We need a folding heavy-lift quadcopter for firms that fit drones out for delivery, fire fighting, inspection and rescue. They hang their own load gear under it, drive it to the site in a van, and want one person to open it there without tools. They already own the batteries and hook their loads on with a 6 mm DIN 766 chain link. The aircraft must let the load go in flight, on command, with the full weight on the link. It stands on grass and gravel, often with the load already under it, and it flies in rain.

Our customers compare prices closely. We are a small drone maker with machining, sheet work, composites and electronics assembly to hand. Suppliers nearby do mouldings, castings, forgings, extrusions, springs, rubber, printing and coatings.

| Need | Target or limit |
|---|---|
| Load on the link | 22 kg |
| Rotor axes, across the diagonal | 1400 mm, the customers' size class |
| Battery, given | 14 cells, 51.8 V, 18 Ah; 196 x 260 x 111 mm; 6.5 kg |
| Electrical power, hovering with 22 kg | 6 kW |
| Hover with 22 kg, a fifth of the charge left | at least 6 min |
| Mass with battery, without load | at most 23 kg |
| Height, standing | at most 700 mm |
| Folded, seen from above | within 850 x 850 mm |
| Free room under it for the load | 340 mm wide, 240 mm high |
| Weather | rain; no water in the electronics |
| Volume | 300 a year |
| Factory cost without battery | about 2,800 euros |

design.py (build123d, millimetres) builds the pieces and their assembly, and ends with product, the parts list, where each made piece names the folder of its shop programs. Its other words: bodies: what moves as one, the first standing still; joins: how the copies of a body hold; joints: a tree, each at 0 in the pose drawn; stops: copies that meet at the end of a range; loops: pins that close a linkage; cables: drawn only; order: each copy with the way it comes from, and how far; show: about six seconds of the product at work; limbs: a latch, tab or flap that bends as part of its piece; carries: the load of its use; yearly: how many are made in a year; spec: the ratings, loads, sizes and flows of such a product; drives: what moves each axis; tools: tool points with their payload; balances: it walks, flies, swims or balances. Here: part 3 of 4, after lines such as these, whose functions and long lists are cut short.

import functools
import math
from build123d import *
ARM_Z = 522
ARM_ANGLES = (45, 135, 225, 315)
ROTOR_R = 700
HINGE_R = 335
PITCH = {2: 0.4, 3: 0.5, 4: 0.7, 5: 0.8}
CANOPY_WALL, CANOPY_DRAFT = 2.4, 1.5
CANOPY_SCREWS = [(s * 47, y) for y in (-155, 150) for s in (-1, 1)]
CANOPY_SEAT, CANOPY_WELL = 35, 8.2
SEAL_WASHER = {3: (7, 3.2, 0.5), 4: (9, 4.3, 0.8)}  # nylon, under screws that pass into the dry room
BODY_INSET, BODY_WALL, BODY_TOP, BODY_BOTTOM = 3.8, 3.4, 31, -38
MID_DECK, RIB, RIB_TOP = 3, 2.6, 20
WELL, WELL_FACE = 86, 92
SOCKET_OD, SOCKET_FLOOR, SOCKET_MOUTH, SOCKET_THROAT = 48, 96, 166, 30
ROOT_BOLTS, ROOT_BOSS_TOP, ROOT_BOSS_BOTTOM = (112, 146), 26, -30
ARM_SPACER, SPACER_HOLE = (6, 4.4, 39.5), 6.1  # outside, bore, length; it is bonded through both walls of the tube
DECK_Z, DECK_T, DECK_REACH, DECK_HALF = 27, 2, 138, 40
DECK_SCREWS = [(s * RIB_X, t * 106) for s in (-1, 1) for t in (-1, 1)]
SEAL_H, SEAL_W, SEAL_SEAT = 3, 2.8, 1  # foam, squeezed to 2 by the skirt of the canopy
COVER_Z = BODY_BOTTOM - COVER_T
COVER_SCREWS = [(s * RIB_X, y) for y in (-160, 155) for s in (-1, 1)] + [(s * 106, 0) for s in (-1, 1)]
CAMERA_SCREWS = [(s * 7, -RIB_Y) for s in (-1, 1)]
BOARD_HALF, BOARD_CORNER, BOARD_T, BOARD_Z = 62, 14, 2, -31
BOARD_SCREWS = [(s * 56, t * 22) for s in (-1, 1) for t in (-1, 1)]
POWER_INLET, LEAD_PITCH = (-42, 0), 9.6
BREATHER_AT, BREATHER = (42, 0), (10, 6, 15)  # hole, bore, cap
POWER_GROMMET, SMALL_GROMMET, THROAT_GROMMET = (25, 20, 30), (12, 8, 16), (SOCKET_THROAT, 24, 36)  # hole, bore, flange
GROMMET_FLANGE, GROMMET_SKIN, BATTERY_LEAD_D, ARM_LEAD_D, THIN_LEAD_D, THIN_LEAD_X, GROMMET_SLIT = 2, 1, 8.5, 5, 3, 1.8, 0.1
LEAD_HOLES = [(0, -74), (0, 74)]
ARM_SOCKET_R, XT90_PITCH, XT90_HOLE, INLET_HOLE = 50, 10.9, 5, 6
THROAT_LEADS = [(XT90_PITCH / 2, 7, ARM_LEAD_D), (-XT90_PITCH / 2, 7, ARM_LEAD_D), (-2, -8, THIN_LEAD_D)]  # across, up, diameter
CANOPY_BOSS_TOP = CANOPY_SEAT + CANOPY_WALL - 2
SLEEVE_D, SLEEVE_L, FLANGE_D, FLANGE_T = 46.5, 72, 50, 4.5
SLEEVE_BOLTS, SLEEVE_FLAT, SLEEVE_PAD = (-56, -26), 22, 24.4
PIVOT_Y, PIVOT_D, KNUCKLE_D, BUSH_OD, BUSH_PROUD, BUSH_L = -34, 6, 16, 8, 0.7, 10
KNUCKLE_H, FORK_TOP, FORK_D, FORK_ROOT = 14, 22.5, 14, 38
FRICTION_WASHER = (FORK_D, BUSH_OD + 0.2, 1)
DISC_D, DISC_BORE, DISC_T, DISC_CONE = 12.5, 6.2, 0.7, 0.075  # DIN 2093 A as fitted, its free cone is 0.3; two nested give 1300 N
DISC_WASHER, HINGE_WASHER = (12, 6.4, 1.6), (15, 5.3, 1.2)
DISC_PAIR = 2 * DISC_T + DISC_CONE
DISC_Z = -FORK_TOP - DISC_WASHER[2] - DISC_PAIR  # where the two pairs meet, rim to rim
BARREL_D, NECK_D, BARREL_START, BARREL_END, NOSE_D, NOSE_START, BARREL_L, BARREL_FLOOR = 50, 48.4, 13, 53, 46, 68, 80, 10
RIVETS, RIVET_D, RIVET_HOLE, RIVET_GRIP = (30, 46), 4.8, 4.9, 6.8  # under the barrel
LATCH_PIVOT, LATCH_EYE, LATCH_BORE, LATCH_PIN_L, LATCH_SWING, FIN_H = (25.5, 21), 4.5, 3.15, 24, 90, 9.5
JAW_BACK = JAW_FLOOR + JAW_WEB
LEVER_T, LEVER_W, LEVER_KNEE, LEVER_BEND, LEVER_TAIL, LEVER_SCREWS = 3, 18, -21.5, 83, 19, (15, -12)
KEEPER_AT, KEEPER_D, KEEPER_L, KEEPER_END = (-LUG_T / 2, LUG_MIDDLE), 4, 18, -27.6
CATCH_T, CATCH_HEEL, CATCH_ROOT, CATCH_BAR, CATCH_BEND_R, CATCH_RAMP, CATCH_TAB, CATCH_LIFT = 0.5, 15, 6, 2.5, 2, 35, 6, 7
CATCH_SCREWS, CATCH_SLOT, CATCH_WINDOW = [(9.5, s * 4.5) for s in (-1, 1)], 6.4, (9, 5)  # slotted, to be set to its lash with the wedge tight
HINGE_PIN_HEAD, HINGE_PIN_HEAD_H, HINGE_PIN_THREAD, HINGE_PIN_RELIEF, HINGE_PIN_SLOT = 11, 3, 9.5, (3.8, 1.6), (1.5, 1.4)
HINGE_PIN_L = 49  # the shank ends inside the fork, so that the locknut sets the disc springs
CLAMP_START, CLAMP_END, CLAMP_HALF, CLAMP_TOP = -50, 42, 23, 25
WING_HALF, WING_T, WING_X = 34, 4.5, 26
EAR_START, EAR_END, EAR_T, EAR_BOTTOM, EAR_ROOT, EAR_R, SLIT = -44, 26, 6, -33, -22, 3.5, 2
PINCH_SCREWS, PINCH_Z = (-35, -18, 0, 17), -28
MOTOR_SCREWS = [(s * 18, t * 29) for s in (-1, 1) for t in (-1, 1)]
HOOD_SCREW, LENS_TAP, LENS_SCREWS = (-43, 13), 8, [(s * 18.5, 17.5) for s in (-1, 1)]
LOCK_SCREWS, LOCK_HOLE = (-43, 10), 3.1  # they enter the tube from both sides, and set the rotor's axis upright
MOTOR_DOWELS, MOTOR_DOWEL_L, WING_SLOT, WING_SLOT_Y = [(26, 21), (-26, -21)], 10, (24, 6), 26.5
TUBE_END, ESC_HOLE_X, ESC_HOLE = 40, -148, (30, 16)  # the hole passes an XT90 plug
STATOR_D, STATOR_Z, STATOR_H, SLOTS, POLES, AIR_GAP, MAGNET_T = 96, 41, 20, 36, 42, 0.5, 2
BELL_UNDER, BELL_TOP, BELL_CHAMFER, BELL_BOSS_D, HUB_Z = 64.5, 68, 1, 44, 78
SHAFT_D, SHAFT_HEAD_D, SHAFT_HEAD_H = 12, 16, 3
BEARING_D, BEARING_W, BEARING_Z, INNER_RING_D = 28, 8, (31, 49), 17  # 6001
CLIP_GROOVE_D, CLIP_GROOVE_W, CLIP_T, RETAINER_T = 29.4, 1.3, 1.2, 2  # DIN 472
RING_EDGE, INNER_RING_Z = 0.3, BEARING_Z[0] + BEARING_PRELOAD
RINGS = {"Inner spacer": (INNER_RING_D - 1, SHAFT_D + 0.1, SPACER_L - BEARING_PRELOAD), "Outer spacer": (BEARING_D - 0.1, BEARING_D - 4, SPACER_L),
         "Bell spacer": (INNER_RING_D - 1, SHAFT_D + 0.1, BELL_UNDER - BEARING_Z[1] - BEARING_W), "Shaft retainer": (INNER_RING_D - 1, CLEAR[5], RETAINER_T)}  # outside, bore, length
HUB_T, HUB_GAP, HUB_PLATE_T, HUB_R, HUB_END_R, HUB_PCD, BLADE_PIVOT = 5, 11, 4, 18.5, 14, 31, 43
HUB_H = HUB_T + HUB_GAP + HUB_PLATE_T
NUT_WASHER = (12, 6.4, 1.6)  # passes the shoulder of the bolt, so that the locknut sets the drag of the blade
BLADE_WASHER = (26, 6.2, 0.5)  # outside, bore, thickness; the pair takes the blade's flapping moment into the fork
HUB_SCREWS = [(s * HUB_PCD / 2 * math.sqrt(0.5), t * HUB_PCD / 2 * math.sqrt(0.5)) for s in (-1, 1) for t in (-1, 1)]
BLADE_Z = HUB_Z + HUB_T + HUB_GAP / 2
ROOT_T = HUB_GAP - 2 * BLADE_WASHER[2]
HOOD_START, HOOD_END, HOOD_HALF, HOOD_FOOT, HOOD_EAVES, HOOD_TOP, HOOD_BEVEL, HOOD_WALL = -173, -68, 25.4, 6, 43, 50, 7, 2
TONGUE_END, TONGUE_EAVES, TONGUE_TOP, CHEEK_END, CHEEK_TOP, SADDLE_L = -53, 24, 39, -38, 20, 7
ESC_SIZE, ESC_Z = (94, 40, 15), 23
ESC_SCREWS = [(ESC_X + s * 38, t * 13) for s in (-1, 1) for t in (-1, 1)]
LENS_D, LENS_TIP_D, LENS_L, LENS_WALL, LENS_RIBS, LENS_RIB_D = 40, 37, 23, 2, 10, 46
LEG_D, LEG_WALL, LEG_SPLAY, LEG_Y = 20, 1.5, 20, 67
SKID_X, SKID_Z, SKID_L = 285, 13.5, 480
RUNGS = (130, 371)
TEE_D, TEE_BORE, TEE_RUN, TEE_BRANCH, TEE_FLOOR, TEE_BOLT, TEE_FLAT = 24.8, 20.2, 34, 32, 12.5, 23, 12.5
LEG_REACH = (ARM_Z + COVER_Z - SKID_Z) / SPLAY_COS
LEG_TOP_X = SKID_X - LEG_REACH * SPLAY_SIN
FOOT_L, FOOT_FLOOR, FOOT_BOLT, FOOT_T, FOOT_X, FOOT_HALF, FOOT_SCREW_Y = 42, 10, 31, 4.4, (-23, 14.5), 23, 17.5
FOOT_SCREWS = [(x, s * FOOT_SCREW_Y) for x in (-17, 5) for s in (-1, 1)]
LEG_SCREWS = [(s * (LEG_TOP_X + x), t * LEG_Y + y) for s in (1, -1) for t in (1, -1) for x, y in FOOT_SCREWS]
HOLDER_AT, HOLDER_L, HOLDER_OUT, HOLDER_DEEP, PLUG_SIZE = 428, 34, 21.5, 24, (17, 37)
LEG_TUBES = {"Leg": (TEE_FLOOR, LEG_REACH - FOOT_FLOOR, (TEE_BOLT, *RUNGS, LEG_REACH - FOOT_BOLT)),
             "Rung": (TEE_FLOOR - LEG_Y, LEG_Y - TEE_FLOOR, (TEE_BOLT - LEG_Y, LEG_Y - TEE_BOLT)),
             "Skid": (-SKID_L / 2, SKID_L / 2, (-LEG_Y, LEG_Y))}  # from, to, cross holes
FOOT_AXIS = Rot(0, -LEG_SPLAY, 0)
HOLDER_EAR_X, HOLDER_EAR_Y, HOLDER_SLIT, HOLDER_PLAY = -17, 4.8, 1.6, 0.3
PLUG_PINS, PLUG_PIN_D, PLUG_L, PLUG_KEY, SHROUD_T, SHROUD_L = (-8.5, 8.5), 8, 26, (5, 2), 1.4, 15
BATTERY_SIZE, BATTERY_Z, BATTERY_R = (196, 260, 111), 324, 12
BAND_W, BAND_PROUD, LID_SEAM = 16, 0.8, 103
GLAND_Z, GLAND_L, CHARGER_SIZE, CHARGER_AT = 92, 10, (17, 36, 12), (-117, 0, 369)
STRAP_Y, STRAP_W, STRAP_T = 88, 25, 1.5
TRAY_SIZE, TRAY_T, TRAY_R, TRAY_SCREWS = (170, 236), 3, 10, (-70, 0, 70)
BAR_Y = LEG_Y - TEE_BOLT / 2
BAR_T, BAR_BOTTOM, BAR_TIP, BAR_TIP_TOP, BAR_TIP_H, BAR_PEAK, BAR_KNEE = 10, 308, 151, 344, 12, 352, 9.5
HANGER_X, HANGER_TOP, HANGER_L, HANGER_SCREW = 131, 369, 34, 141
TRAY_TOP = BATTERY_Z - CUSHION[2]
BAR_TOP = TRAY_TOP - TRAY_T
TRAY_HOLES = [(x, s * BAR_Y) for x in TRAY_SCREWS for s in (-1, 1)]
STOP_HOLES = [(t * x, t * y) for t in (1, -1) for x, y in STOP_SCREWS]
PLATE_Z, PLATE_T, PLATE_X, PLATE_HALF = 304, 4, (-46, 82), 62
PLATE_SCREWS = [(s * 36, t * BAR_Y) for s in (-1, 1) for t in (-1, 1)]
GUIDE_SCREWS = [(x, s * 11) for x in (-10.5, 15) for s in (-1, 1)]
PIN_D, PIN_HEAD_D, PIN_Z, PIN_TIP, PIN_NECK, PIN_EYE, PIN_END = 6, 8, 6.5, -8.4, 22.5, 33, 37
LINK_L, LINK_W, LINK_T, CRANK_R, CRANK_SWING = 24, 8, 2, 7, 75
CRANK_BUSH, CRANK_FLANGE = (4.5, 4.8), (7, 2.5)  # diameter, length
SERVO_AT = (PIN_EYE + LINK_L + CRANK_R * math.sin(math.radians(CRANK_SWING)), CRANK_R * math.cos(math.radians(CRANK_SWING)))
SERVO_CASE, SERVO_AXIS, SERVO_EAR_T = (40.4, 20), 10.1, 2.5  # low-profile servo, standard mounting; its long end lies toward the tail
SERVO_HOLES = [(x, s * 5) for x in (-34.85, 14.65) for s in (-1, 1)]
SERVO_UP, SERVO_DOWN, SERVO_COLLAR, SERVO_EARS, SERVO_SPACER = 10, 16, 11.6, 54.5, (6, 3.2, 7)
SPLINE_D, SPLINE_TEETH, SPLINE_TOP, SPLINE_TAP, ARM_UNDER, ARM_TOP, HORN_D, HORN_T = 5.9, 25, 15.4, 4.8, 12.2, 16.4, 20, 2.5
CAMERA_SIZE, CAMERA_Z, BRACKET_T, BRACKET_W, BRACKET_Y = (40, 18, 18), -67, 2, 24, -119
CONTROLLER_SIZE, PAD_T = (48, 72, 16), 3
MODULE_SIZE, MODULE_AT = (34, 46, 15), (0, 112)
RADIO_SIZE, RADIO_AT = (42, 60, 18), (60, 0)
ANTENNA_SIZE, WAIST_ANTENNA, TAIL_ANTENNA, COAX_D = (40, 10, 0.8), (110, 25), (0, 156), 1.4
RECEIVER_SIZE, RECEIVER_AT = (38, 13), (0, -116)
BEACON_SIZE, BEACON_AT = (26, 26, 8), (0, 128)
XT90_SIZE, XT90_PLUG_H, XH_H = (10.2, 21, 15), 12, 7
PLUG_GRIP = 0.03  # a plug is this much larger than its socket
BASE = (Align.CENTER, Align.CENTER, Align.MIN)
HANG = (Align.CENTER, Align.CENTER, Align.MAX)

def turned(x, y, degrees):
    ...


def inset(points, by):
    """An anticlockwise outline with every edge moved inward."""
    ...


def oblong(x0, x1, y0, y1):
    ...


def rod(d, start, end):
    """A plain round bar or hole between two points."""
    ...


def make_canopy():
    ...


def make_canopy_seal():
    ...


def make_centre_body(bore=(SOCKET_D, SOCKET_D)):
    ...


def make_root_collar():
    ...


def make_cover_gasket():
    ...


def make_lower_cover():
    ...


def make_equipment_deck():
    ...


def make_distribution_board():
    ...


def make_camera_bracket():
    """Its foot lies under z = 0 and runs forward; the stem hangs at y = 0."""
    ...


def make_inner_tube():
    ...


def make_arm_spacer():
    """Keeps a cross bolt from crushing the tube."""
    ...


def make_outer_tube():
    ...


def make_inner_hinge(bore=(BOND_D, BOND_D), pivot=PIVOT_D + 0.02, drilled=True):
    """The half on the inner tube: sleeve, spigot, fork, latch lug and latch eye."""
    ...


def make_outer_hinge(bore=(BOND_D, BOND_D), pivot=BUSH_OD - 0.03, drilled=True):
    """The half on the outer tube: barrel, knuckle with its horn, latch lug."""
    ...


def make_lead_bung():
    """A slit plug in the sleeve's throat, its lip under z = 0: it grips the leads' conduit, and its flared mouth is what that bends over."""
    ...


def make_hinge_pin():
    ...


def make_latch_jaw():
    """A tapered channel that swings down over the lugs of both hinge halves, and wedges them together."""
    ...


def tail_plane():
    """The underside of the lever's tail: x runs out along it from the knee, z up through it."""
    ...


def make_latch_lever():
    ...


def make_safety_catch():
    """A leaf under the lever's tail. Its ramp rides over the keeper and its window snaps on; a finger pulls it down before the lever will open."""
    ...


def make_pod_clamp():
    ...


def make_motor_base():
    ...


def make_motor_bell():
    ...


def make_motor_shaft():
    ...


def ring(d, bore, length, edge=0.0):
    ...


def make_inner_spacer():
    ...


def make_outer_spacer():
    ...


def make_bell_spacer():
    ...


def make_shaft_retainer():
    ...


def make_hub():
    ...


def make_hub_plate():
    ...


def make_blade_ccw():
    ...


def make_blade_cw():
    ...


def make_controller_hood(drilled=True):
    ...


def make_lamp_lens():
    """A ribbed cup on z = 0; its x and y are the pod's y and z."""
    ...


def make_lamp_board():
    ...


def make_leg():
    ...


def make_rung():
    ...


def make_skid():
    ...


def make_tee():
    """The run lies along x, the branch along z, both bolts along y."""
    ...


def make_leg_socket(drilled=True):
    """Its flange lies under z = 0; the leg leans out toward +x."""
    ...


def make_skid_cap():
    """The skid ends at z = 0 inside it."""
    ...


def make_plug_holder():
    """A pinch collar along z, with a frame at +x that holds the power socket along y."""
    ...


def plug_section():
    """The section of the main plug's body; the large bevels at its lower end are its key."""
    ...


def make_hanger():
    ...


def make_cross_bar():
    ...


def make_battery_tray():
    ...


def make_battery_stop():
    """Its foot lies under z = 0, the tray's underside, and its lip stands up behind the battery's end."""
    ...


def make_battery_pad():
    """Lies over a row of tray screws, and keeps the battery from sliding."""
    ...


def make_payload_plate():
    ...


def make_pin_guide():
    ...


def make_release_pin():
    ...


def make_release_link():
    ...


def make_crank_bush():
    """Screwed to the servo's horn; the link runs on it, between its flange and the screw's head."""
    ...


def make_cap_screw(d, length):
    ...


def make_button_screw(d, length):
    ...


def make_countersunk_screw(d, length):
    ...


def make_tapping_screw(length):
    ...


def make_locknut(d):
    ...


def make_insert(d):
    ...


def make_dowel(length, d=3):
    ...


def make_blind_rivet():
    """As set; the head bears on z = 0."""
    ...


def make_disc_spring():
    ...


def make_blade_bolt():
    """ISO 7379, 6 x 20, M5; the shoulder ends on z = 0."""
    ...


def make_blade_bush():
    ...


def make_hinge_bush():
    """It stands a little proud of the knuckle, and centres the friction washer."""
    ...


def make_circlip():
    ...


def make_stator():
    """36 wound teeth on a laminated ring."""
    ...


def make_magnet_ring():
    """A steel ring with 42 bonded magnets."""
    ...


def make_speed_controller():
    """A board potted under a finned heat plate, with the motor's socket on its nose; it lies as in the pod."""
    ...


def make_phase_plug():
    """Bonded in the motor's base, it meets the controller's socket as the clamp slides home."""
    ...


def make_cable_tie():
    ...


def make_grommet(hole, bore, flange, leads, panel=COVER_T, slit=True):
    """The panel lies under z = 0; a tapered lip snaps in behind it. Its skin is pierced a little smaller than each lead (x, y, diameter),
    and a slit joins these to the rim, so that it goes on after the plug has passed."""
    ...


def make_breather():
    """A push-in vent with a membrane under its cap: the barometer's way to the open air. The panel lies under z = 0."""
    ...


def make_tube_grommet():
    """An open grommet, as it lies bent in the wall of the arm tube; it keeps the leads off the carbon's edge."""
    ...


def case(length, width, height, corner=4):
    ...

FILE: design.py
def make_flight_controller():
    with BuildPart() as controller:
        add(case(*CONTROLLER_SIZE))
        with Locations(*[(0, s * CONTROLLER_SIZE[1] / 2, 7) for s in (-1, 1)]):
            Box(36, 3, 8, mode=Mode.SUBTRACT)
    return controller.part


def make_damping_pad():
    with BuildPart() as pad:
        with BuildSketch():
            RectangleRounded(CONTROLLER_SIZE[0] - 4, CONTROLLER_SIZE[1] - 4, 4)
        extrude(amount=PAD_T)
    return pad.part


def make_radio():
    with BuildPart() as radio:
        add(case(*RADIO_SIZE))
        with Locations((0, 0, RADIO_SIZE[2])):
            Box(30, 30, 6, align=BASE)
            Cylinder(13.5, 6, align=BASE, mode=Mode.SUBTRACT)
            Cylinder(6, 5, align=BASE)
            with PolarLocations(9, 7):
                Box(8, 1, 4.5, align=BASE, rotation=(0, 0, 25))
    return radio.part


def make_antenna():
    with BuildPart() as antenna:
        with BuildSketch():
            RectangleRounded(*ANTENNA_SIZE[:2], 1)
        extrude(amount=ANTENNA_SIZE[2])
    return antenna.part


def make_satellite_receiver():
    with BuildPart() as receiver:
        Cylinder(RECEIVER_SIZE[0] / 2, RECEIVER_SIZE[1], align=BASE)
        fillet(receiver.edges().group_by(Axis.Z)[-1], 4)
    return receiver.part


def make_camera():
    """Its back lies on y = 0 and it looks along -y."""
    with BuildPart() as camera:
        with BuildSketch(Plane.XZ):
            RectangleRounded(CAMERA_SIZE[0], CAMERA_SIZE[2], 4)
        extrude(amount=CAMERA_SIZE[1])
        add([rod(14, (0, 0, 0), (0, -CAMERA_SIZE[1] - 8, 0)), rod(8, (14, 0, 2), (14, -CAMERA_SIZE[1] - 2, 2))])
        add(rod(10, (0, -CAMERA_SIZE[1] - 7, 0), (0, -CAMERA_SIZE[1] - 8, 0)), mode=Mode.SUBTRACT)
        add([rod(3, (x, 0, 0), (x, -6, 0)) for x, _ in CAMERA_SCREWS], mode=Mode.SUBTRACT)
    return camera.part


def make_arm_socket():
    with BuildPart() as socket:
        Box(*XT90_SIZE, align=BASE)
        chamfer(socket.edges().filter_by(Axis.Z).group_by(Axis.Y)[0], 2.5)  # the key
        with Locations(*[(0, s * XT90_PITCH / 2, XT90_SIZE[2]) for s in (-1, 1)]):
            Hole(2.25, 10)
        with GridLocations(0, XT90_PITCH, 1, 2):  # solder pins
            Cylinder(XT90_HOLE / 2 - 0.1, BOARD_T + 1.5, align=HANG)
    return socket.part


def make_arm_plug():
    with BuildPart() as plug:
        Box(*XT90_SIZE[:2], XT90_PLUG_H, align=BASE)
        chamfer(plug.edges().filter_by(Axis.Z).group_by(Axis.Y)[0], 2.5)
        with GridLocations(0, XT90_PITCH, 1, 2):
            Cylinder((4.5 + PLUG_GRIP) / 2, 9, align=HANG)
    return plug.part


@functools.cache
def make_header(ways):
    """JST XH, 2.5 mm pitch, the row along y."""
    with BuildPart() as header:
        Box(5.75, 2.5 * ways + 2.4, XH_H, align=BASE)
        with Locations((0, 0, 2)):
            Box(4.1, 2.5 * ways + 0.8, XH_H, align=BASE, mode=Mode.SUBTRACT)
    return header.part


@functools.cache
def make_signal_plug(ways):
    with BuildPart() as plug:
        Box(4.1 + PLUG_GRIP, 2.5 * ways + 0.8, XH_H, align=BASE)
        with Locations((0, 0, XH_H)):
            Box(5.7, 2.5 * ways + 2.3, 0.8, align=BASE)
    return plug.part


def make_power_socket():
    """The airframe's half, in the holder's frame: two pins sunk in a keyed shroud. The plug comes from -y."""
    mouth = -HOLDER_DEEP / 2
    with BuildPart() as socket:
        with BuildSketch(Plane.XZ):
            Polygon(*inset(plug_section(), 0.03), align=None)
        extrude(amount=HOLDER_DEEP / 2, both=True)
        with BuildSketch(Plane.XZ.offset(-mouth)):
            Polygon(*inset(plug_section(), SHROUD_T), align=None)
        extrude(amount=-SHROUD_L, mode=Mode.SUBTRACT)
        add([rod(PLUG_PIN_D + PLUG_GRIP, (HOLDER_OUT, mouth + 2, z), (HOLDER_OUT, mouth + SHROUD_L, z)) for z in PLUG_PINS])
    return socket.part


def make_battery_plug():
    """The live half: its contacts lie deep in a nose that enters the shroud one way only."""
    mouth = -HOLDER_DEEP / 2
    with BuildPart() as plug:
        for by, length in ((0.03, PLUG_L), (SHROUD_T + 0.1, 0.5 - SHROUD_L)):
            with BuildSketch(Plane.XZ.offset(-mouth)):
                Polygon(*inset(plug_section(), by), align=None)
            extrude(amount=length)
        add([rod(PLUG_PIN_D, (HOLDER_OUT, mouth + 1, z), (HOLDER_OUT, mouth + SHROUD_L, z)) for z in PLUG_PINS], mode=Mode.SUBTRACT)
    return plug.part


def make_charging_plug():
    with BuildPart() as plug:
        with BuildSketch(Plane.XZ):
            RectangleRounded(*CHARGER_SIZE[:2], 5, align=(Align.CENTER, Align.MAX))
        extrude(amount=CHARGER_SIZE[2] / 2, both=True)
    return plug.part


def make_battery():
    """A cased pack on z = 0, with the gland of its charging lead at the left."""
    width, length, height = BATTERY_SIZE
    with BuildPart() as battery:
        with BuildSketch(Plane.XZ):
            with Locations((0, height / 2)):
                RectangleRounded(width, height, BATTERY_R)
        extrude(amount=length / 2, both=True)
        fillet(battery.faces().filter_by(Axis.Y).edges(), 4)
        with Locations(*[(0, s * length / 2, LID_SEAM) for s in (-1, 1)]):  # the lid's seam
            Box(width, 2, 0.8, mode=Mode.SUBTRACT)
        with Locations(*[(0, s * (length / 2 - 4), height / 2) for s in (-1, 1)]):  # the band over the case's seam
            Box(BAND_W, 8 + 2 * BAND_PROUD, height + 2 * BAND_PROUD)
        add([rod(d, (-width / 2, 0, GLAND_Z), (-width / 2 - out, 0, GLAND_Z)) for d, out in ((18, GLAND_L / 2), (15, GLAND_L))])
    return battery.part


def make_strap():
    """It is drawn tight round the battery and the tray."""
    width, _, height = BATTERY_SIZE
    with BuildPart() as strap:
        with BuildSketch(Plane.XZ):
            with BuildSketch(mode=Mode.PRIVATE) as held:
                Polygon(*oblong(-width / 2, width / 2, 0, height), align=None)
                fillet(held.vertices(), BATTERY_R)
                Polygon(*oblong(-TRAY_SIZE[0] / 2, TRAY_SIZE[0] / 2, BAR_TOP - BATTERY_Z, BATTERY_R), align=None)
            add(offset(held.sketch, STRAP_T, mode=Mode.PRIVATE))
            add(held.sketch, mode=Mode.SUBTRACT)
        extrude(amount=STRAP_W / 2, both=True)
        with Locations((-40, 0, height + STRAP_T)):  # buckle
            Box(14, STRAP_W + 6, 3, align=BASE)
    return strap.part


def make_servo_case():
    middle = SERVO_AXIS - SERVO_CASE[0] / 2
    with BuildPart() as servo:
        with BuildSketch(Plane.XY.offset(-SERVO_DOWN)):
            with Locations((middle, 0)):
                RectangleRounded(*SERVO_CASE, 1)
        extrude(amount=SERVO_DOWN + SERVO_UP)
        with BuildSketch(*[Plane.XY.offset(z) for z in (4.9, 7 - SERVO_DOWN)]):  # seams between lid, middle and floor
            with Locations((middle, 0)):
                Rectangle(SERVO_CASE[0] + 1, SERVO_CASE[1] + 1)
                Rectangle(SERVO_CASE[0] - 0.5, SERVO_CASE[1] - 0.5, mode=Mode.SUBTRACT)
        extrude(amount=0.25, mode=Mode.SUBTRACT)
        with BuildSketch():
            with Locations((middle, 0)):
                RectangleRounded(SERVO_EARS, SERVO_CASE[1], 1.6)
            with Locations(*SERVO_HOLES):
                Circle(2.2, mode=Mode.SUBTRACT)
        extrude(amount=SERVO_EAR_T)
        add([rod(d, (x, 0, 0), (x, 0, SERVO_COLLAR)) for d, x in ((13, 0), (10, -8))])
        with Locations((0, 0, SERVO_COLLAR)):
            Hole(SPLINE_D / 2 + 0.2, 2)
        with Locations((SERVO_AXIS, 0, 4 - SERVO_DOWN)):
            Box(3, 4.5, 1.9, mode=Mode.SUBTRACT)  # where the lead comes out
    return servo.part


def make_servo_output():
    with BuildPart() as output:
        add(rod(SPLINE_D, (0, 0, SERVO_COLLAR - 2), (0, 0, SPLINE_TOP)))
        with Locations((0, 0, SPLINE_TOP)):
            with PolarLocations(SPLINE_D / 2, SPLINE_TEETH):
                Box(0.1 * SPLINE_D, 1.3 * SPLINE_D / SPLINE_TEETH, SPLINE_TOP - SERVO_COLLAR - 0.4, align=HANG, mode=Mode.SUBTRACT)
            Hole(1.5, SPLINE_TAP)
    return output.part


def make_servo_arm():
    """A round 25-tooth horn; the tapped hole on +x takes the crank."""
    with BuildPart() as arm:
        add([rod(9, (0, 0, ARM_UNDER), (0, 0, ARM_TOP)), rod(HORN_D, (0, 0, ARM_TOP - HORN_T), (0, 0, ARM_TOP))])
        with PolarLocations(CRANK_R, 4):
            Hole(1.5)
        add([rod(SPLINE_D, (0, 0, 0), (0, 0, SPLINE_TOP)), rod(3.2, (0, 0, 0), (0, 0, ARM_TOP))], mode=Mode.SUBTRACT)
    return arm.part


# ---------------------------------------------------------------- places

X, Y, Z = Vector(1, 0, 0), Vector(0, 1, 0), Vector(0, 0, 1)


def at(point, way=Z):
    """A place whose z points along `way`: the side that a screw's head lies on."""
    return Plane(Vector(*point), z_dir=Vector(way)).location


BODY = Pos(0, 0, ARM_Z)
ARMS = [BODY * Rot(0, 0, a) for a in ARM_ANGLES]
HINGES = [arm * Pos(HINGE_R, 0) for arm in ARMS]
CATCHES = [hinge * tail_plane().location for hinge in HINGES]
PODS = [arm * Pos(ROTOR_R, 0) for arm in ARMS]
LAMPS = [pod * Pos(TUBE_END, 0) * Plane.YZ.location for pod in PODS]
HUBS = [pod * Rot(0, 0, 90) for pod in PODS]
PIVOTS = [hub * Rot(0, 0, a) * Pos(BLADE_PIVOT, 0) for hub in HUBS for a in (0, 180)]
SIDES = [Rot(0, 0, a) for a in (0, 180)]
LADDERS = [side * Pos(SKID_X, 0, SKID_Z) * FOOT_AXIS for side in SIDES]
LEGS = [ladder * Pos(0, y) for ladder in LADDERS for y in (-LEG_Y, LEG_Y)]
FEET = [side * Pos(LEG_TOP_X, y, ARM_Z + COVER_Z) for side in SIDES for y in (-LEG_Y, LEG_Y)]
TUBES = {"Leg": LEGS, "Rung": [ladder * Pos(0, 0, z) * Rot(90, 0, 0) for z in RUNGS for ladder in LADDERS], "Skid": [ladder * Rot(90, 0, 0) for ladder in LADDERS]}
SKID_TEES = [leg * Rot(0, 0, 90) for leg in LEGS]
RUNG_TEES = [[ladder * Plane((0, s * LEG_Y, z), x_dir=(0, 0, s), z_dir=(0, -s, 0)).location for ladder in LADDERS for s in (-1, 1)] for z in RUNGS]
HANGERS = [side * Pos(0, y) for side in SIDES for y in (-BAR_Y, BAR_Y)]
HOLDER = LEGS[2] * Pos(0, 0, HOLDER_AT)
PLATE = Pos(0, 0, PLATE_Z)
SERVO = PLATE * Pos(*SERVO_AT, -PLATE_T - SERVO_SPACER[2] - SERVO_EAR_T) * Rot(0, 0, -90)
CRANK = SERVO * Rot(0, 0, -CRANK_SWING)
DECK = BODY * Pos(0, 0, DECK_Z + DECK_T)
BOARD = BODY * Pos(0, 0, BOARD_Z + BOARD_T)
CAMERA = BODY * Pos(0, BRACKET_Y, CAMERA_Z)
ARM_HEADER_R = 66
# Headers: x, y, angle, ways. Each pin-out has its own number of ways, so that no plug fits another's
HEADERS = [(*turned(ARM_HEADER_R, 0, a), a, 4) for a in ARM_ANGLES]
RADIO_HEADER, SERVO_HEADER, MODULE_HEADER, LINK_HEADER = (54, 0, 0, 5), (9, 54, 90, 3), (-9, 54, 90, 6), (0, -54, 90, 8)


def on_board(header, z=0):
    return BOARD * Pos(*header[:2], z) * Rot(0, 0, header[2])


if __name__ == "__main__":
    canopy, centre_body, inner_tube, outer_tube = make_canopy(), make_centre_body(), make_inner_tube(), make_outer_tube()
    arm_spacer, battery_pad, battery_stop = make_arm_spacer(), make_battery_pad(), make_battery_stop()
    root_collar, inner_hinge, outer_hinge, hinge_pin, hinge_bush = make_root_collar(), make_inner_hinge(), make_outer_hinge(), make_hinge_pin(), make_hinge_bush()
    latch_jaw, latch_lever, latch_pin, safety_catch, keeper = make_latch_jaw(), make_latch_lever(), make_dowel(LATCH_PIN_L), make_safety_catch(), make_dowel(KEEPER_L, KEEPER_D)
    disc_spring, blind_rivet, lead_bung, phase_plug, motor_dowel = make_disc_spring(), make_blind_rivet(), make_lead_bung(), make_phase_plug(), make_dowel(MOTOR_DOWEL_L)
    pod_clamp, motor_base, motor_bell, motor_shaft, stator, magnet_ring = make_pod_clamp(), make_motor_base(), make_motor_bell(), make_motor_shaft(), make_stator(), make_magnet_ring()
    inner_spacer, outer_spacer, bell_spacer, shaft_retainer, circlip = make_inner_spacer(), make_outer_spacer(), make_bell_spacer(), make_shaft_retainer(), make_circlip()
    inner_ring, outer_ring = ring(INNER_RING_D, SHAFT_D, BEARING_W), ring(BEARING_D, INNER_RING_D + 0.2, BEARING_W)
    hub, hub_plate, blade_ccw, blade_cw, blade_bolt = make_hub(), make_hub_plate(), make_blade_ccw(), make_blade_cw(), make_blade_bolt()
    blade_washer, nut_washer, blade_bush = ring(*BLADE_WASHER), ring(*NUT_WASHER), make_blade_bush()
    hood, controller, tapping_screw, cable_tie = make_controller_hood(), make_speed_controller(), make_tapping_screw(22), make_cable_tie()
    lamp_lens, lamp_board, arm_socket, arm_plug = make_lamp_lens(), make_lamp_board(), make_arm_socket(), make_arm_plug()
    strap, tube_grommet, antenna = make_strap(), make_tube_grommet(), make_antenna()
    power_grommet = make_grommet(*POWER_GROMMET, [(0, s * LEAD_PITCH / 2, BATTERY_LEAD_D) for s in (-1, 1)], slit=False)
    nose_grommet, tail_grommet = (make_grommet(*SMALL_GROMMET, [(x, 0, THIN_LEAD_D) for x in places]) for places in ([0], [-THIN_LEAD_X, THIN_LEAD_X]))
    throat_grommet = make_grommet(*THROAT_GROMMET, [(-y, z, d) for y, z, d in THROAT_LEADS], SOCKET_FLOOR - WELL_FACE)
    leg, rung, skid, tee, leg_socket, skid_cap = make_leg(), make_rung(), make_skid(), make_tee(), make_leg_socket(), make_skid_cap()
    hanger, cross_bar, tray_screw = make_hanger(), make_cross_bar(), make_countersunk_screw(3, 10)
    LOW_TEES = SKID_TEES + RUNG_TEES[0]

    assembly = Compound(children=[
        BODY * centre_body,  # Centre body-1
        BODY * canopy,  # Canopy-1
        BODY * Pos(0, 0, BODY_TOP - SEAL_H) * make_canopy_seal(),  # Canopy seal-1
        *[BODY * at((*p, CANOPY_BOSS_TOP)) * make_insert(3) for p in CANOPY_SCREWS],  # Top insert
        *[BODY * at((*p, DECK_Z)) * make_insert(3) for p in DECK_SCREWS],  # Top insert
        *[BODY * at((*p, BODY_BOTTOM), -Z) * make_insert(3) for p in COVER_SCREWS + CAMERA_SCREWS],  # Cover insert
        *[BODY * at((*p, BODY_BOTTOM), -Z) * make_insert(4) for p in LEG_SCREWS],  # Leg insert
        *[arm * at((r, 0, ROOT_BOSS_BOTTOM), -Z) * make_insert(4) for arm in ARMS for r in ROOT_BOLTS],  # Root insert
        *[BODY * at((*p, CANOPY_SEAT + CANOPY_WALL)) * ring(*SEAL_WASHER[3]) for p in CANOPY_SCREWS],  # Canopy washer
        *[BODY * at((*p, CANOPY_SEAT + CANOPY_WALL + SEAL_WASHER[3][2])) * make_cap_screw(3, 8) for p in CANOPY_SCREWS],  # Canopy screw
        BODY * make_lower_cover(),  # Lower cover-1
        BODY * Pos(0, 0, BODY_BOTTOM) * make_cover_gasket(),  # Cover gasket-1
        *[BODY * at((*p, COVER_Z), -Z) * make_button_screw(3, 8) for p in COVER_SCREWS],  # Cover screw
        BODY * Pos(*POWER_INLET, COVER_Z) * Rot(180, 0, 0) * power_grommet,  # Power grommet-1
        BODY * Pos(*LEAD_HOLES[0], COVER_Z) * Rot(180, 0, 0) * nose_grommet,  # Nose grommet-1
        BODY * Pos(*LEAD_HOLES[1], COVER_Z) * Rot(180, 0, 0) * tail_grommet,  # Tail grommet-1
        BODY * Pos(*BREATHER_AT, COVER_Z) * Rot(180, 0, 0) * make_breather(),  # Breather-1
        *[arm * Plane((WELL_FACE, 0, 0), x_dir=-Y, z_dir=-X).location * throat_grommet for arm in ARMS],  # Throat grommet
        *[BODY * at((*p, BOARD_Z)) * make_insert(3) for p in BOARD_SCREWS],  # Board insert
        BODY * Pos(0, 0, BOARD_Z) * make_distribution_board(),  # Distribution board-1
        *[BOARD * at(p) * make_button_screw(3, 8) for p in BOARD_SCREWS],  # Board screw
        *[BOARD * Rot(0, 0, a) * Pos(ARM_SOCKET_R, 0) * arm_socket for a in ARM_ANGLES],  # Arm socket
        *[BOARD * Rot(0, 0, a) * Pos(ARM_SOCKET_R, 0, XT90_SIZE[2]) * arm_plug for a in ARM_ANGLES],  # Arm plug
        *[on_board(header) * make_header(header[3]) for header in HEADERS],  # Header
        *[on_board(header, 2) * make_signal_plug(header[3]) for header in HEADERS],  # Signal plug
        on_board(RADIO_HEADER) * make_header(RADIO_HEADER[3]),  # Radio header-1
        on_board(RADIO_HEADER, 2) * make_signal_plug(RADIO_HEADER[3]),  # Radio plug-1
        on_board(SERVO_HEADER) * make_header(SERVO_HEADER[3]),  # Servo header-1
        on_board(SERVO_HEADER, 2) * make_signal_plug(SERVO_HEADER[3]),  # Servo plug-1
        on_board(LINK_HEADER) * make_header(LINK_HEADER[3]),  # Controller header-1
        on_board(LINK_HEADER, 2) * make_signal_plug(LINK_HEADER[3]),  # Controller plug-1
        on_board(MODULE_HEADER) * make_header(MODULE_HEADER[3]),  # Module header-1
        on_board(MODULE_HEADER, 2) * make_signal_plug(MODULE_HEADER[3]),  # Module plug-1
        BODY * Pos(0, 0, DECK_Z) * make_equipment_deck(),  # Equipment deck-1
        *[DECK * at(p) * make_button_screw(3, 8) for p in DECK_SCREWS],  # Deck screw
        DECK * make_damping_pad(),  # Damping pad-1
        DECK * Pos(0, 0, PAD_T) * make_flight_controller(),  # Flight controller-1
        DECK * Pos(*MODULE_AT) * case(*MODULE_SIZE),  # Power module-1
        DECK * Pos(*RADIO_AT) * make_radio(),  # Radio-1
        *[BODY * Pos(*p, MID_DECK / 2) * Rot(0, 0, a) * antenna for p, a in ((WAIST_ANTENNA, 90), (TAIL_ANTENNA, 0))],  # Antenna
        DECK * Pos(*RECEIVER_AT) * make_satellite_receiver(),  # Satellite receiver-1
        BODY * at((*BEACON_AT, COVER_Z), -Z) * case(*BEACON_SIZE),  # Status lamp-1
        BODY * Pos(0, BRACKET_Y, COVER_Z) * make_camera_bracket(),  # Camera bracket-1
        *[BODY * at((*p, COVER_Z - BRACKET_T), -Z) * make_button_screw(3, 10) for p in CAMERA_SCREWS],  # Bracket screw
        CAMERA * make_camera(),  # Camera-1
        *[CAMERA * at((x, BRACKET_T, 0), Y) * make_button_screw(3, 6) for x, _ in CAMERA_SCREWS],  # Camera screw

        *[arm * inner_tube for arm in ARMS],  # Inner tube
        *[arm * Pos(r, 0, -ARM_SPACER[2] / 2) * arm_spacer for arm in ARMS for r in ROOT_BOLTS],  # Arm spacer
        *[hinge * at((x, -ARM_SPACER[2] / 2, 0), Y) * arm_spacer for hinge in HINGES for x in SLEEVE_BOLTS],  # Arm spacer
        *[arm * at((SOCKET_MOUTH, 0, 0), X) * root_collar for arm in ARMS],  # Root collar
        *[arm * at((r, 0, ROOT_BOSS_TOP)) * ring(*SEAL_WASHER[4]) for arm in ARMS for r in ROOT_BOLTS],  # Root washer
        *[arm * at((r, 0, ROOT_BOSS_TOP + SEAL_WASHER[4][2])) * make_cap_screw(4, 55) for arm in ARMS for r in ROOT_BOLTS],  # Root bolt
        *[hinge * inner_hinge for hinge in HINGES],  # Inner hinge

        *[hinge * at((x, SLEEVE_FLAT, 0), Y) * make_cap_screw(4, 50) for hinge in HINGES for x in SLEEVE_BOLTS],  # Sleeve bolt
        *[hinge * at((x, -SLEEVE_FLAT, 0), -Y) * make_locknut(4) for hinge in HINGES for x in SLEEVE_BOLTS],  # Sleeve nut
        *[hinge * at((-FLANGE_T, 0, 0), X) * lead_bung for hinge in HINGES],  # Lead bung
        *[hinge * at((0, PIVOT_Y, DISC_Z - DISC_PAIR), -Z) * hinge_pin for hinge in HINGES],  # Hinge pin
        *[hinge * at((0, PIVOT_Y, DISC_Z + s * z), Z * s) * disc_spring for hinge in HINGES for s, z in ((-1, DISC_T), (-1, 0), (1, 0), (1, DISC_T))],  # Disc spring
        *[hinge * at((0, PIVOT_Y, -FORK_TOP), -Z) * ring(*DISC_WASHER) for hinge in HINGES],  # Disc washer
        *[hinge * at((0, PIVOT_Y, FORK_TOP)) * ring(*HINGE_WASHER) for hinge in HINGES],  # Hinge washer
        *[hinge * at((0, PIVOT_Y, FORK_TOP + HINGE_WASHER[2])) * make_locknut(5) for hinge in HINGES],  # Hinge nut
        *[hinge * at((-LATCH_PIN_L / 2, *LATCH_PIVOT), X) * latch_pin for hinge in HINGES],  # Latch pin
        *[hinge * latch_jaw for hinge in HINGES],  # Latch jaw
        *[hinge * latch_lever for hinge in HINGES],  # Latch lever
        *[hinge * at((0, JAW_BACK + LEVER_T, z), Y) * make_button_screw(3, 8) for hinge in HINGES for z in LEVER_SCREWS],  # Lever screw
        *[hinge * Pos(*KEEPER_AT, KEEPER_END) * keeper for hinge in HINGES],  # Keeper
        *[place * safety_catch for place in CATCHES],  # Safety catch
        *[place * at((*p, -CATCH_T), -Z) * make_button_screw(3, 4) for place in CATCHES for p in CATCH_SCREWS],  # Catch screw
        *[hinge * outer_hinge for hinge in HINGES],  # Outer hinge
        *[hinge * at((0, PIVOT_Y, s * KNUCKLE_H), Z * s) * hinge_bush for hinge in HINGES for s in (1, -1)],  # Hinge bush
        *[hinge * at((0, PIVOT_Y, s * KNUCKLE_H), Z * s) * ring(*FRICTION_WASHER) for hinge in HINGES for s in (1, -1)],  # Friction washer
        *[arm * outer_tube for arm in ARMS],  # Outer tube
        *[hinge * at((x, 0, -BARREL_D / 2), -Z) * blind_rivet for hinge in HINGES for x in RIVETS],  # Barrel rivet
        *[pod * Pos(ESC_HOLE_X, 0) * tube_grommet for pod in PODS],  # Tube grommet

        *[pod * pod_clamp for pod in PODS],  # Pod clamp
        *[pod * at((x, SLIT / 2 + EAR_T, PINCH_Z), Y) * make_cap_screw(4, 14) for pod in PODS for x in PINCH_SCREWS],  # Pinch screw
        *[pod * at((x, s * CLAMP_HALF, 0), Y * s) * make_button_screw(3, 5) for pod in PODS for s in (1, -1) for x in LOCK_SCREWS],  # Lock screw
        *[pod * Pos(*p, CLAMP_TOP - MOTOR_DOWEL_L / 2) * motor_dowel for pod in PODS for p in MOTOR_DOWELS],  # Motor dowel
        *[pod * motor_base for pod in PODS],  # Motor base
        *[pod * phase_plug for pod in PODS],  # Phase plug
        *[pod * at((*p, CLAMP_TOP - WING_T), -Z) * make_cap_screw(4, 12) for pod in PODS for p in MOTOR_SCREWS],  # Motor screw
        *[pod * Pos(0, 0, STATOR_Z) * stator for pod in PODS],  # Stator
        *[pod * Pos(0, 0, z) * outer_ring for pod in PODS for z in BEARING_Z],  # Bearing outer
        *[pod * Pos(0, 0, z) * inner_ring for pod in PODS for z in (INNER_RING_Z, BEARING_Z[1])],  # Bearing inner
        *[pod * Pos(0, 0, BEARING_Z[0] + BEARING_W) * outer_spacer for pod in PODS],  # Outer spacer
        *[pod * Pos(0, 0, INNER_RING_Z + BEARING_W) * inner_spacer for pod in PODS],  # Inner spacer
        *[pod * Pos(0, 0, BEARING_Z[1] + BEARING_W) * bell_spacer for pod in PODS],  # Bell spacer
        *[pod * Pos(0, 0, BEARING_Z[1] + BEARING_W) * circlip for pod in PODS],  # Circlip
        *[pod * motor_shaft for pod in PODS],  # Motor shaft
        *[pod * Pos(0, 0, INNER_RING_Z - RETAINER_T) * shaft_retainer for pod in PODS],  # Shaft retainer
        *[pod * at((0, 0, INNER_RING_Z - RETAINER_T), -Z) * make_button_screw(5, 12) for pod in PODS],  # Retainer screw
        *[pod * motor_bell for pod in PODS],  # Motor bell
        *[pod * Pos(0, 0, STATOR_Z) * magnet_ring for pod in PODS],  # Magnet ring
        *[place * Pos(0, 0, HUB_Z) * hub for place in HUBS],  # Hub
        *[place * Pos(0, 0, HUB_Z + HUB_T + HUB_GAP) * hub_plate for place in HUBS],  # Hub plate
        *[place * at((*p, HUB_Z + HUB_H)) * make_button_screw(4, 30) for place in HUBS for p in HUB_SCREWS],  # Hub screw
        *[PIVOTS[k] * Pos(0, 0, BLADE_Z) * blade_ccw for k in (0, 1, 4, 5)],  # Blade CCW
        *[PIVOTS[k] * Pos(0, 0, BLADE_Z) * blade_cw for k in (2, 3, 6, 7)],  # Blade CW
        *[pivot * Pos(0, 0, BLADE_Z - ROOT_T / 2) * blade_bush for pivot in PIVOTS],  # Blade bush
        *[pivot * Pos(0, 0, z) * blade_washer for pivot in PIVOTS for z in (HUB_Z + HUB_T, BLADE_Z + ROOT_T / 2)],  # Blade washer
        *[pivot * Pos(0, 0, HUB_Z) * blade_bolt for pivot in PIVOTS],  # Blade bolt
        *[pivot * Pos(0, 0, HUB_Z - NUT_WASHER[2]) * nut_washer for pivot in PIVOTS],  # Nut washer
        *[pivot * at((0, 0, HUB_Z - NUT_WASHER[2]), -Z) * make_locknut(5) for pivot in PIVOTS],  # Blade nut
        *[pod * hood for pod in PODS],  # Controller hood
        *[pod * controller for pod in PODS],  # Speed controller
        *[pod * at((*p, ESC_Z), -Z) * tapping_screw for pod in PODS for p in ESC_SCREWS],  # Controller screw
        *[pod * at((HOOD_SCREW[0], s * (HOOD_HALF - 0.4), HOOD_SCREW[1]), Y * s) * make_button_screw(3, 8) for pod in PODS for s in (1, -1)],  # Hood screw
        *[pod * Pos(HOOD_START - SADDLE_L / 2, 0, 1) * cable_tie for pod in PODS],  # Cable tie
        *[lamp * lamp_board for lamp in LAMPS],  # Lamp board
        *[lamp * Rot(0, 180, 90) * make_header(2) for lamp in LAMPS],  # Lamp header
        *[lamp * Rot(0, 180, 90) * Pos(0, 0, 2) * make_signal_plug(2) for lamp in LAMPS],  # Lamp plug
        *[pod * Pos(CLAMP_END, 0) * Plane.YZ.location * lamp_lens for pod in PODS],  # Lamp lens
        *[pod * at((CLAMP_END + LENS_WALL, *p), X) * make_button_screw(3, 8) for pod in PODS for p in LENS_SCREWS],  # Lens screw

        *[foot * leg_socket for foot in FEET],  # Leg socket
        *[foot * at((*p, -FOOT_T), -Z) * make_cap_screw(4, 14) for foot in FEET for p in FOOT_SCREWS],  # Leg screw
        *[place * leg for place in LEGS],  # Leg
        *[place * rung for place in TUBES["Rung"]],  # Rung
        *[place * skid for place in TUBES["Skid"]],  # Skid
        *[ladder * at((0, s * SKID_L / 2, 0), Y * s) * skid_cap for ladder in LADDERS for s in (-1, 1)],  # Skid cap
        *[place * tee for place in LOW_TEES + RUNG_TEES[1]],  # Tee
        *[place * at((0, -TEE_FLAT, z), -Y) * make_button_screw(3, 30) for place in LOW_TEES for z in (0, TEE_BOLT)],  # Tee bolt
        *[place * at((0, TEE_FLAT, z), Y) * make_locknut(3) for place in LOW_TEES for z in (0, TEE_BOLT)],  # Tee nut
        *[place * at((TEE_FLAT, 0, LEG_REACH - FOOT_BOLT), X) * make_button_screw(3, 30) for place in LEGS],  # Socket bolt
        *[place * at((-TEE_FLAT, 0, LEG_REACH - FOOT_BOLT), -X) * make_locknut(3) for place in LEGS],  # Socket nut
        *[place * at((0, -TEE_FLAT, z), -Y) * make_button_screw(3, 35) for place in RUNG_TEES[1] for z in (0, TEE_BOLT)],  # Hanger bolt
        *[place * hanger for place in HANGERS],  # Hanger
        *[Pos(0, y) * cross_bar for y in (-BAR_Y, BAR_Y)],  # Cross bar
        *[place * at((HANGER_SCREW, 0, BAR_TIP_TOP - BAR_TIP_H), -Z) * make_button_screw(4, 20) for place in HANGERS],  # Bar screw
        HOLDER * make_plug_holder(),  # Plug holder-1
        HOLDER * at((HOLDER_EAR_X, HOLDER_EAR_Y, 0), Y) * make_button_screw(3, 16),  # Holder screw-1
        HOLDER * at((HOLDER_EAR_X, -HOLDER_EAR_Y, 0), -Y) * make_locknut(3),  # Holder nut-1
        HOLDER * make_power_socket(),  # Power socket-1
        HOLDER * make_battery_plug(),  # Battery plug-1
        Pos(0, 0, BAR_TOP) * make_battery_tray(),  # Battery tray-1
        *[at((*p, TRAY_TOP)) * tray_screw for p in TRAY_HOLES],  # Tray screw
        *[side * Pos(0, 0, BAR_TOP) * battery_stop for side in SIDES],  # Battery stop
        *[at((*p, TRAY_TOP)) * make_countersunk_screw(3, 6) for p in STOP_HOLES],  # Stop screw
        *[Pos(0, y, TRAY_TOP) * battery_pad for y in (-BAR_Y, BAR_Y)],  # Battery pad
        Pos(0, 0, BATTERY_Z) * make_battery(),  # Battery-1
        Pos(*CHARGER_AT) * make_charging_plug(),  # Charging plug-1
        *[Pos(0, y, BATTERY_Z) * strap for y in (-STRAP_Y, STRAP_Y)],  # Strap
        PLATE * Pos(0, 0, -PLATE_T) * make_payload_plate(),  # Payload plate-1
        *[PLATE * at((*p, -PLATE_T), -Z) * make_button_screw(4, 16) for p in PLATE_SCREWS],  # Plate screw
        PLATE * make_pin_guide(),  # Pin guide-1
        *[PLATE * at((*p, -PLATE_T), -Z) * make_button_screw(3, 14) for p in GUIDE_SCREWS],  # Guide screw
        PLATE * Pos(0, 0, PIN_Z) * make_release_pin(),  # Release pin-1
        PLATE * Pos(PIN_EYE, 0, PIN_Z - PIN_HEAD_D / 2) * make_dowel(PIN_HEAD_D),  # Link pin-1
        PLATE * Pos(PIN_EYE + LINK_L / 2, 0, PIN_Z - LINK_T / 2) * make_release_link(),  # Release link-1
        SERVO * make_servo_case(),  # Servo case-1
        SERVO * make_servo_output(),  # Servo output-1
        CRANK * make_servo_arm(),  # Servo arm-1
        CRANK * Pos(CRANK_R, 0, ARM_TOP) * make_crank_bush(),  # Crank bush-1
        CRANK * at((CRANK_R, 0, ARM_TOP + CRANK_BUSH[1])) * make_button_screw(3, 8),  # Crank screw-1
        SERVO * at((0, 0, ARM_TOP)) * make_button_screw(3, 5),  # Servo arm screw-1
        *[SERVO * Pos(*p, SERVO_EAR_T) * ring(*SERVO_SPACER) for p in SERVO_HOLES],  # Servo spacer
        *[SERVO * at(p, -Z) * make_button_screw(3, 14) for p in SERVO_HOLES],  # Servo screw
    ])


# ---------------------------------------------------------------- product

def spot(place, *point):
    return [round(v, 3) for v in (place * Pos(*point)).position]


def way(place, direction):
    return [round(v, 5) for v in (place * Pos(direction)).position - place.position]


def copies(name, count=1, k=0):
    """The k-th set of `count` copies of a piece."""
    return [f"{name}-{k * count + i + 1}" for i in range(count)]


def on_arm(k, **counts):
    return [copy for name, count in counts.items() for copy in copies(name.replace("_", " "), count, k)]


def put(names, direction=None, travel=40, place=BODY):
    return {"put": names} if direction is None else {"put": names, "from": way(place, direction), "travel": travel}


def group(name, *steps):
    return {"group": name, "steps": list(steps)}


def made(name, material, finish, **more):
    return {name: {"folder": name.lower().replace(" ", "_"), "material": material, "finish": finish, **more}}


def thread(male, d, start, end):
    return {"male": male, "d": d, "pitch": PITCH[d], "from": list(start), "to": list(end)}


NYLON, ALLOY, STAINLESS, LAMINATE = "PA6-GF30", "aluminium 6061-T6", "stainless steel 303", "phenolic laminate"
ACETAL, PIN_STEEL, LEAF_STEEL = "acetal (POM)", "alloy steel 42CrMo4", "stainless spring steel 301"
BLACK, ANODISED, BRIGHT, BLACK_STAINLESS = "#1d1d1f plastic", "#1b1b1d anodised aluminium", "stainless steel", "#202022 stainless steel"
MADE = [
    made("Centre body", NYLON, BLACK), made("Lower cover", NYLON, BLACK), made("Canopy", "ASA", "#ee0a0a plastic"),
    made("Canopy seal", "foam", "black rubber"), made("Cover gasket", "foam", "black rubber"), made("Root collar", "rubber EPDM", "black rubber"),
    made("Equipment deck", LAMINATE, BLACK), made("Damping pad", "foam", "black rubber"), made("Camera bracket", "aluminium 5052-H32", ANODISED),
    made("Distribution board", "FR4", "black plastic"), made("Lamp board", "FR4", "white plastic"),
    made("Arm spacer", ALLOY, ANODISED), made("Inner hinge", ALLOY, ANODISED), made("Outer hinge", ALLOY, ANODISED),
    made("Hinge pin", PIN_STEEL, "nickel", threads=[thread(True, 5, (0, 0, -HINGE_PIN_L - HINGE_PIN_RELIEF[1]), (0, 0, -HINGE_PIN_L - HINGE_PIN_THREAD))]),
    made("Latch jaw", "aluminium 7075-T6", ANODISED), made("Latch lever", "aluminium 5052-H32", ANODISED),
    made("Safety catch", LEAF_STEEL, BRIGHT, flexible=True), made("Lead bung", "rubber EPDM", "black rubber"),
    made("Pod clamp", ALLOY, ANODISED), made("Motor base", ALLOY, ANODISED), made("Motor bell", ALLOY, ANODISED), made("Motor shaft", STAINLESS, BRIGHT),
    *[made(name, "aluminium 7075-T6", "aluminium") for name in RINGS],
    made("Hub", ALLOY, ANODISED), made("Hub plate", ALLOY, ANODISED),
    # Blades are weighed and paired within 0.1 g, and each rotor is balanced with its bell
    made("Blade CCW", NYLON, "#2a2a2c plastic"), made("Blade CW", NYLON, "#2a2a2c plastic"),
    made("Controller hood", NYLON, BLACK), made("Lamp lens", "PC", "clear"),
    made("Leg socket", NYLON, BLACK), made("Tee", NYLON, BLACK), made("Plug holder", "PA12", BLACK), made("Skid cap", "rubber EPDM", "black rubber"),
    *[made(name, ALLOY, ANODISED) for name in (*LEG_TUBES, "Hanger", "Cross bar", "Payload plate")], made("Pin guide", ACETAL, BLACK),
    made("Battery tray", LAMINATE, BLACK), made("Battery pad", "rubber EPDM", "black rubber"), made("Release pin", STAINLESS, BRIGHT), made("Release link", "stainless steel 304", BRIGHT),
    made("Battery stop", "aluminium 5052-H32", ANODISED), made("Crank bush", STAINLESS, BRIGHT),
]
PLAIN_PARTS = {
    "Top insert": "INSERT M3x6", "Cover insert": "INSERT M3x6", "Board insert": "INSERT M3x6", "Leg insert": "INSERT M4x8", "Root insert": "INSERT M4x8",
    "Canopy washer": "NYLON M3", "Root washer": "NYLON M4", "Bearing outer": "BEARING 6001", "Bearing inner": "BEARING 6001",
}
# Everything shakes: screws in tapped metal and in inserts have a nylon locking patch
BRIGHT_PARTS = {
    "Board screw": "ISO7380 M3x8", "Deck screw": "ISO7380 M3x8", "Root bolt": "ISO4762 M4x55", "Sleeve bolt": "ISO4762 M4x50", "Sleeve nut": "ISO10511 M4",
    "Hinge nut": "ISO7040 M5", "Latch pin": "ISO2338 3x24", "Keeper": "ISO2338 4x18", "Motor dowel": "ISO2338 3x10", "Disc washer": "ISO7089 M6", "Lever screw": "ISO7380 M3x8", "Retainer screw": "ISO7380 M5x12",
    "Controller screw": "TAPPING 2.9x22", "Lens screw": "ISO7380 M3x8", "Link pin": "ISO2338 3x8", "Servo arm screw": "ISO7380 M3x5", "Servo screw": "ISO7380 M3x14", "Crank screw": "ISO7380 M3x8",
}
BLACK_PARTS = {
    "Canopy screw": "ISO4762 M3x8", "Cover screw": "ISO7380 M3x8", "Bracket screw": "ISO7380 M3x10", "Camera screw": "ISO7380 M3x6",
    "Pinch screw": "ISO4762 M4x14", "Motor screw": "ISO4762 M4x12", "Hub screw": "ISO7380 M4x30", "Nut washer": "ISO7089 M6", "Blade nut": "ISO7040 M5",
    "Hood screw": "ISO7380 M3x8", "Leg screw": "ISO4762 M4x14", "Tee bolt": "ISO7380 M3x30", "Tee nut": "ISO10511 M3", "Socket bolt": "ISO7380 M3x30",
    "Socket nut": "ISO10511 M3", "Hanger bolt": "ISO7380 M3x35", "Bar screw": "ISO7380 M4x20", "Holder screw": "ISO7380 M3x16", "Holder nut": "ISO10511 M3",
    "Tray screw": "ISO10642 M3x10", "Stop screw": "ISO10642 M3x6", "Plate screw": "ISO7380 M4x16", "Guide screw": "ISO7380 M3x14", "Catch screw": "ISO7380 M3x4", "Lock screw": "ISO7380 M3x5",
}


def unit(name, material, finish, grams, **more):
    return {"bought": name, "material": material, "finish": finish, "grams": grams, **more}


SERVO_NAME = "hobby servo low profile 58 g, brushless, steel gears, ball bearings, 180 deg, 7.4 V, 3.5 N m"
MOTOR_NAME = "frameless brushless outrunner motor 96 x 20, 36 slots, 42 magnets, 100 KV, 58.8 V, 120 A peak"
XH_PAIRS = [("Header", "Signal plug", HEADERS[0][3]), ("Radio header", "Radio plug", RADIO_HEADER[3]), ("Servo header", "Servo plug", SERVO_HEADER[3]),
            ("Module header", "Module plug", MODULE_HEADER[3]), ("Controller header", "Controller plug", LINK_HEADER[3]), ("Lamp header", "Lamp plug", 2)]
UNITS = {
    "Inner tube": unit("carbon fibre tube 40 x 37 x 234.5, cut and drilled", "carbon fibre epoxy", "#151517 plastic", 66),
    "Outer tube": unit("carbon fibre tube 40 x 37 x 395, cut and drilled", "carbon fibre epoxy", "#151517 plastic", 111),
    "Hinge bush": unit("plain bush 6 x 8 x 10, plastic", "filled pa6 with solid lubricant", "dark grey plastic", 0.3),
    "Friction washer": unit("friction washer 8.2 x 14 x 1, fibre", "vulcanised fibre", "dark grey plastic", 0.2),
    "Disc spring": unit("disc spring DIN 2093 A, 12.5 x 6.2 x 0.7, 660 N", "stainless spring steel", BLACK_STAINLESS, 0.5),
    "Hinge washer": unit("large washer DIN 9021 M5, 5.3 x 15 x 1.2", "stainless steel", BLACK_STAINLESS, 1.4),
    "Barrel rivet": unit("stainless steel blind rivet 4.8 x 12, dome, grip 6 to 8", "stainless steel", BLACK_STAINLESS, 2.2, set=True),
    "Stator": unit(MOTOR_NAME, "electrical steel and copper", "copper", 540),
    "Magnet ring": unit(MOTOR_NAME, "steel and neodymium", ANODISED, 160),
    "Circlip": unit("bore circlip DIN 472 28 x 1.2, groove 29.4 x 1.3", "spring steel", "blackened spring steel", 1.8),
    "Blade bolt": unit("shoulder screw 6 x 20, M5, ISO 7379, 12.9", "alloy steel 12.9", "blackened steel", 8.2, threads=[thread(True, 5, (0, 0, -2.4), (0, 0, -9.5))]),
    "Blade washer": unit("thrust washer 6.2 x 26 x 0.5, stainless steel with a thin PTFE face", "stainless steel", BLACK_STAINLESS, 1.8),  # the PTFE faces the blade
    "Blade bush": unit("plain bush 6 x 10 x 10, bronze, knurled outside", "phosphor bronze", "bronze", 4.4),
    "Speed controller": unit("FOC speed controller, potted, finned, 12 to 14 cells, 60 A continuous, 150 A peak, with CAN current telemetry, motor socket and 12 V lamp output", "aluminium and epoxy", ANODISED, 170),
    "Phase plug": unit("three-pole motor plug, keyed, 60 A, 120 A peak", "pa66 and copper", "black plastic", 9),
    "Cable tie": unit("cable tie 4.8 x 200, nylon, 220 N", "pa66", "black plastic", 1.4, flexible=True),
    "Power grommet": unit("push-in rubber membrane grommet with lead-in lip, hole 25, bore 20, panel 3", "rubber", "black rubber", 3, flexible=True),
    **{name: unit("split push-in rubber membrane grommet with lead-in lip, hole 12, bore 8, panel 3", "rubber", "black rubber", 1, flexible=True) for name in ("Nose grommet", "Tail grommet")},
    "Throat grommet": unit("split push-in rubber membrane grommet with lead-in lip, hole 30, bore 24, panel 4", "rubber", "black rubber", 4, flexible=True),
    "Tube grommet": unit("open oval rubber grommet, hole 30 x 16, bore 27 x 13, panel 1.5", "rubber", "black rubber", 1, flexible=True),
    "Breather": unit("push-in pressure vent with ePTFE membrane, IP67, hole 10, panel 3", "rubber", "black rubber", 1, flexible=True),
    "Arm socket": unit("XT90 socket for boards, 90 A, 120 A peak", "pa66 and brass", "yellow plastic", 7),
    "Arm plug": unit("XT90 plug, 90 A, 120 A peak", "pa66 and brass", "yellow plastic", 8),
    **{header: unit(f"JST XH header B{ways}B-XH-A, {ways} ways", "pa66 and brass", "white plastic", ways / 10) for header, _, ways in XH_PAIRS},
    **{plug: unit(f"JST XH plug XHP-{ways}, {ways} ways", "pa66 and brass", "white plastic", ways / 10) for _, plug, ways in XH_PAIRS},
    "Flight controller": unit("flight controller with inertial sensors and barometer, 5 V 3 W", "aluminium", "dark grey paint", 90),
    "Power module": unit("power module, up to 80 V in, 5 V 3 A and 7.4 V 5 A out, with voltage sensing", "aluminium", "black paint", 50),
    "Radio": unit("radio and video link with fan, 12 V 8 W", "aluminium", "black paint", 95),
    "Antenna": unit("2.4 GHz dipole antenna 40 x 10, self-adhesive, with coaxial lead and plug", "fr4 and copper", "black plastic", 2),
    "Satellite receiver": unit("satellite receiver with compass, 5 V 0.5 W", "pc", "black plastic", 35),
    "Status lamp": unit("status lamp module, 5 V 0.5 W", "pc", "dark grey plastic", 12),
    "Camera": unit("FPV camera with lamp, 12 V 3 W", "aluminium", "#3a3a3c paint", 35, threads=[thread(False, 3, (x, 0, 0), (x, -6, 0)) for x, _ in CAMERA_SCREWS]),
    "Power socket": unit("anti-spark power connector, keyed, half with shrouded 8 mm pins, 250 A, 500 A peak", "pa66 and copper", "#c01818 plastic", 38),
    "Battery plug": unit("anti-spark power connector, keyed, half with sunk 8 mm sockets, 250 A, 500 A peak", "pa66 and copper", "black plastic", 42),
    "Battery": unit("lithium polymer battery 14S 51.8 V 18 Ah 25 C, cased, with protection board, fuse and thermistor", "abs", "#29292b plastic", 6500),
    "Charging plug": unit("XT90 plug on the charging lead, with cap", "pa66 and brass", "black plastic", 10),
    "Strap": unit("battery strap 25 x 700, webbing with buckle", "fabric", "black fabric", 22, flexible=True),
    "Servo case": unit(SERVO_NAME, "pa6, glass-filled", "black plastic", 56.8),
    "Servo output": unit(SERVO_NAME, "brass", "brass", 1.2, threads=[thread(False, 3, (0, 0, SPLINE_TOP), (0, 0, SPLINE_TOP - SPLINE_TAP))]),
    "Servo arm": unit("round servo horn 20 mm, 25-tooth spline, four M3 on 14 mm", "aluminium", "aluminium", 2.2, threads=[thread(False, 3, (CRANK_R, 0, ARM_TOP), (CRANK_R, 0, ARM_TOP - HORN_T))]),
    "Servo spacer": unit("round spacer 6 x 3.2 x 7, aluminium", "aluminium", "aluminium", 0.4),
}

bodies = {"frame": ["Centre body-1"]}
joints, stops, limbs, drives, cables = [], [], [], [], []
joins = [["Centre body-1", insert, "press"] for insert in on_arm(0, Top_insert=8, Cover_insert=8, Leg_insert=16, Root_insert=8)]  # knurled and heat-set
joins += [["Lower cover-1", insert, "press"] for insert in copies("Board insert", 4)]  # knurled and heat-set
joins += [["Lower cover-1", grommet, "snap"] for grommet in on_arm(0, Power_grommet=1, Nose_grommet=1, Tail_grommet=1, Breather=1)]
joins += [["Centre body-1", grommet, "snap"] for grommet in copies("Throat grommet", 4)]
SOCKETS = on_arm(0, Arm_socket=4, Header=4, Radio_header=1, Servo_header=1, Module_header=1, Controller_header=1)
PLUGS = on_arm(0, Arm_plug=4, Signal_plug=4, Radio_plug=1, Servo_plug=1, Module_plug=1, Controller_plug=1)
joins += [["Distribution board-1", socket, "solder"] for socket in SOCKETS]
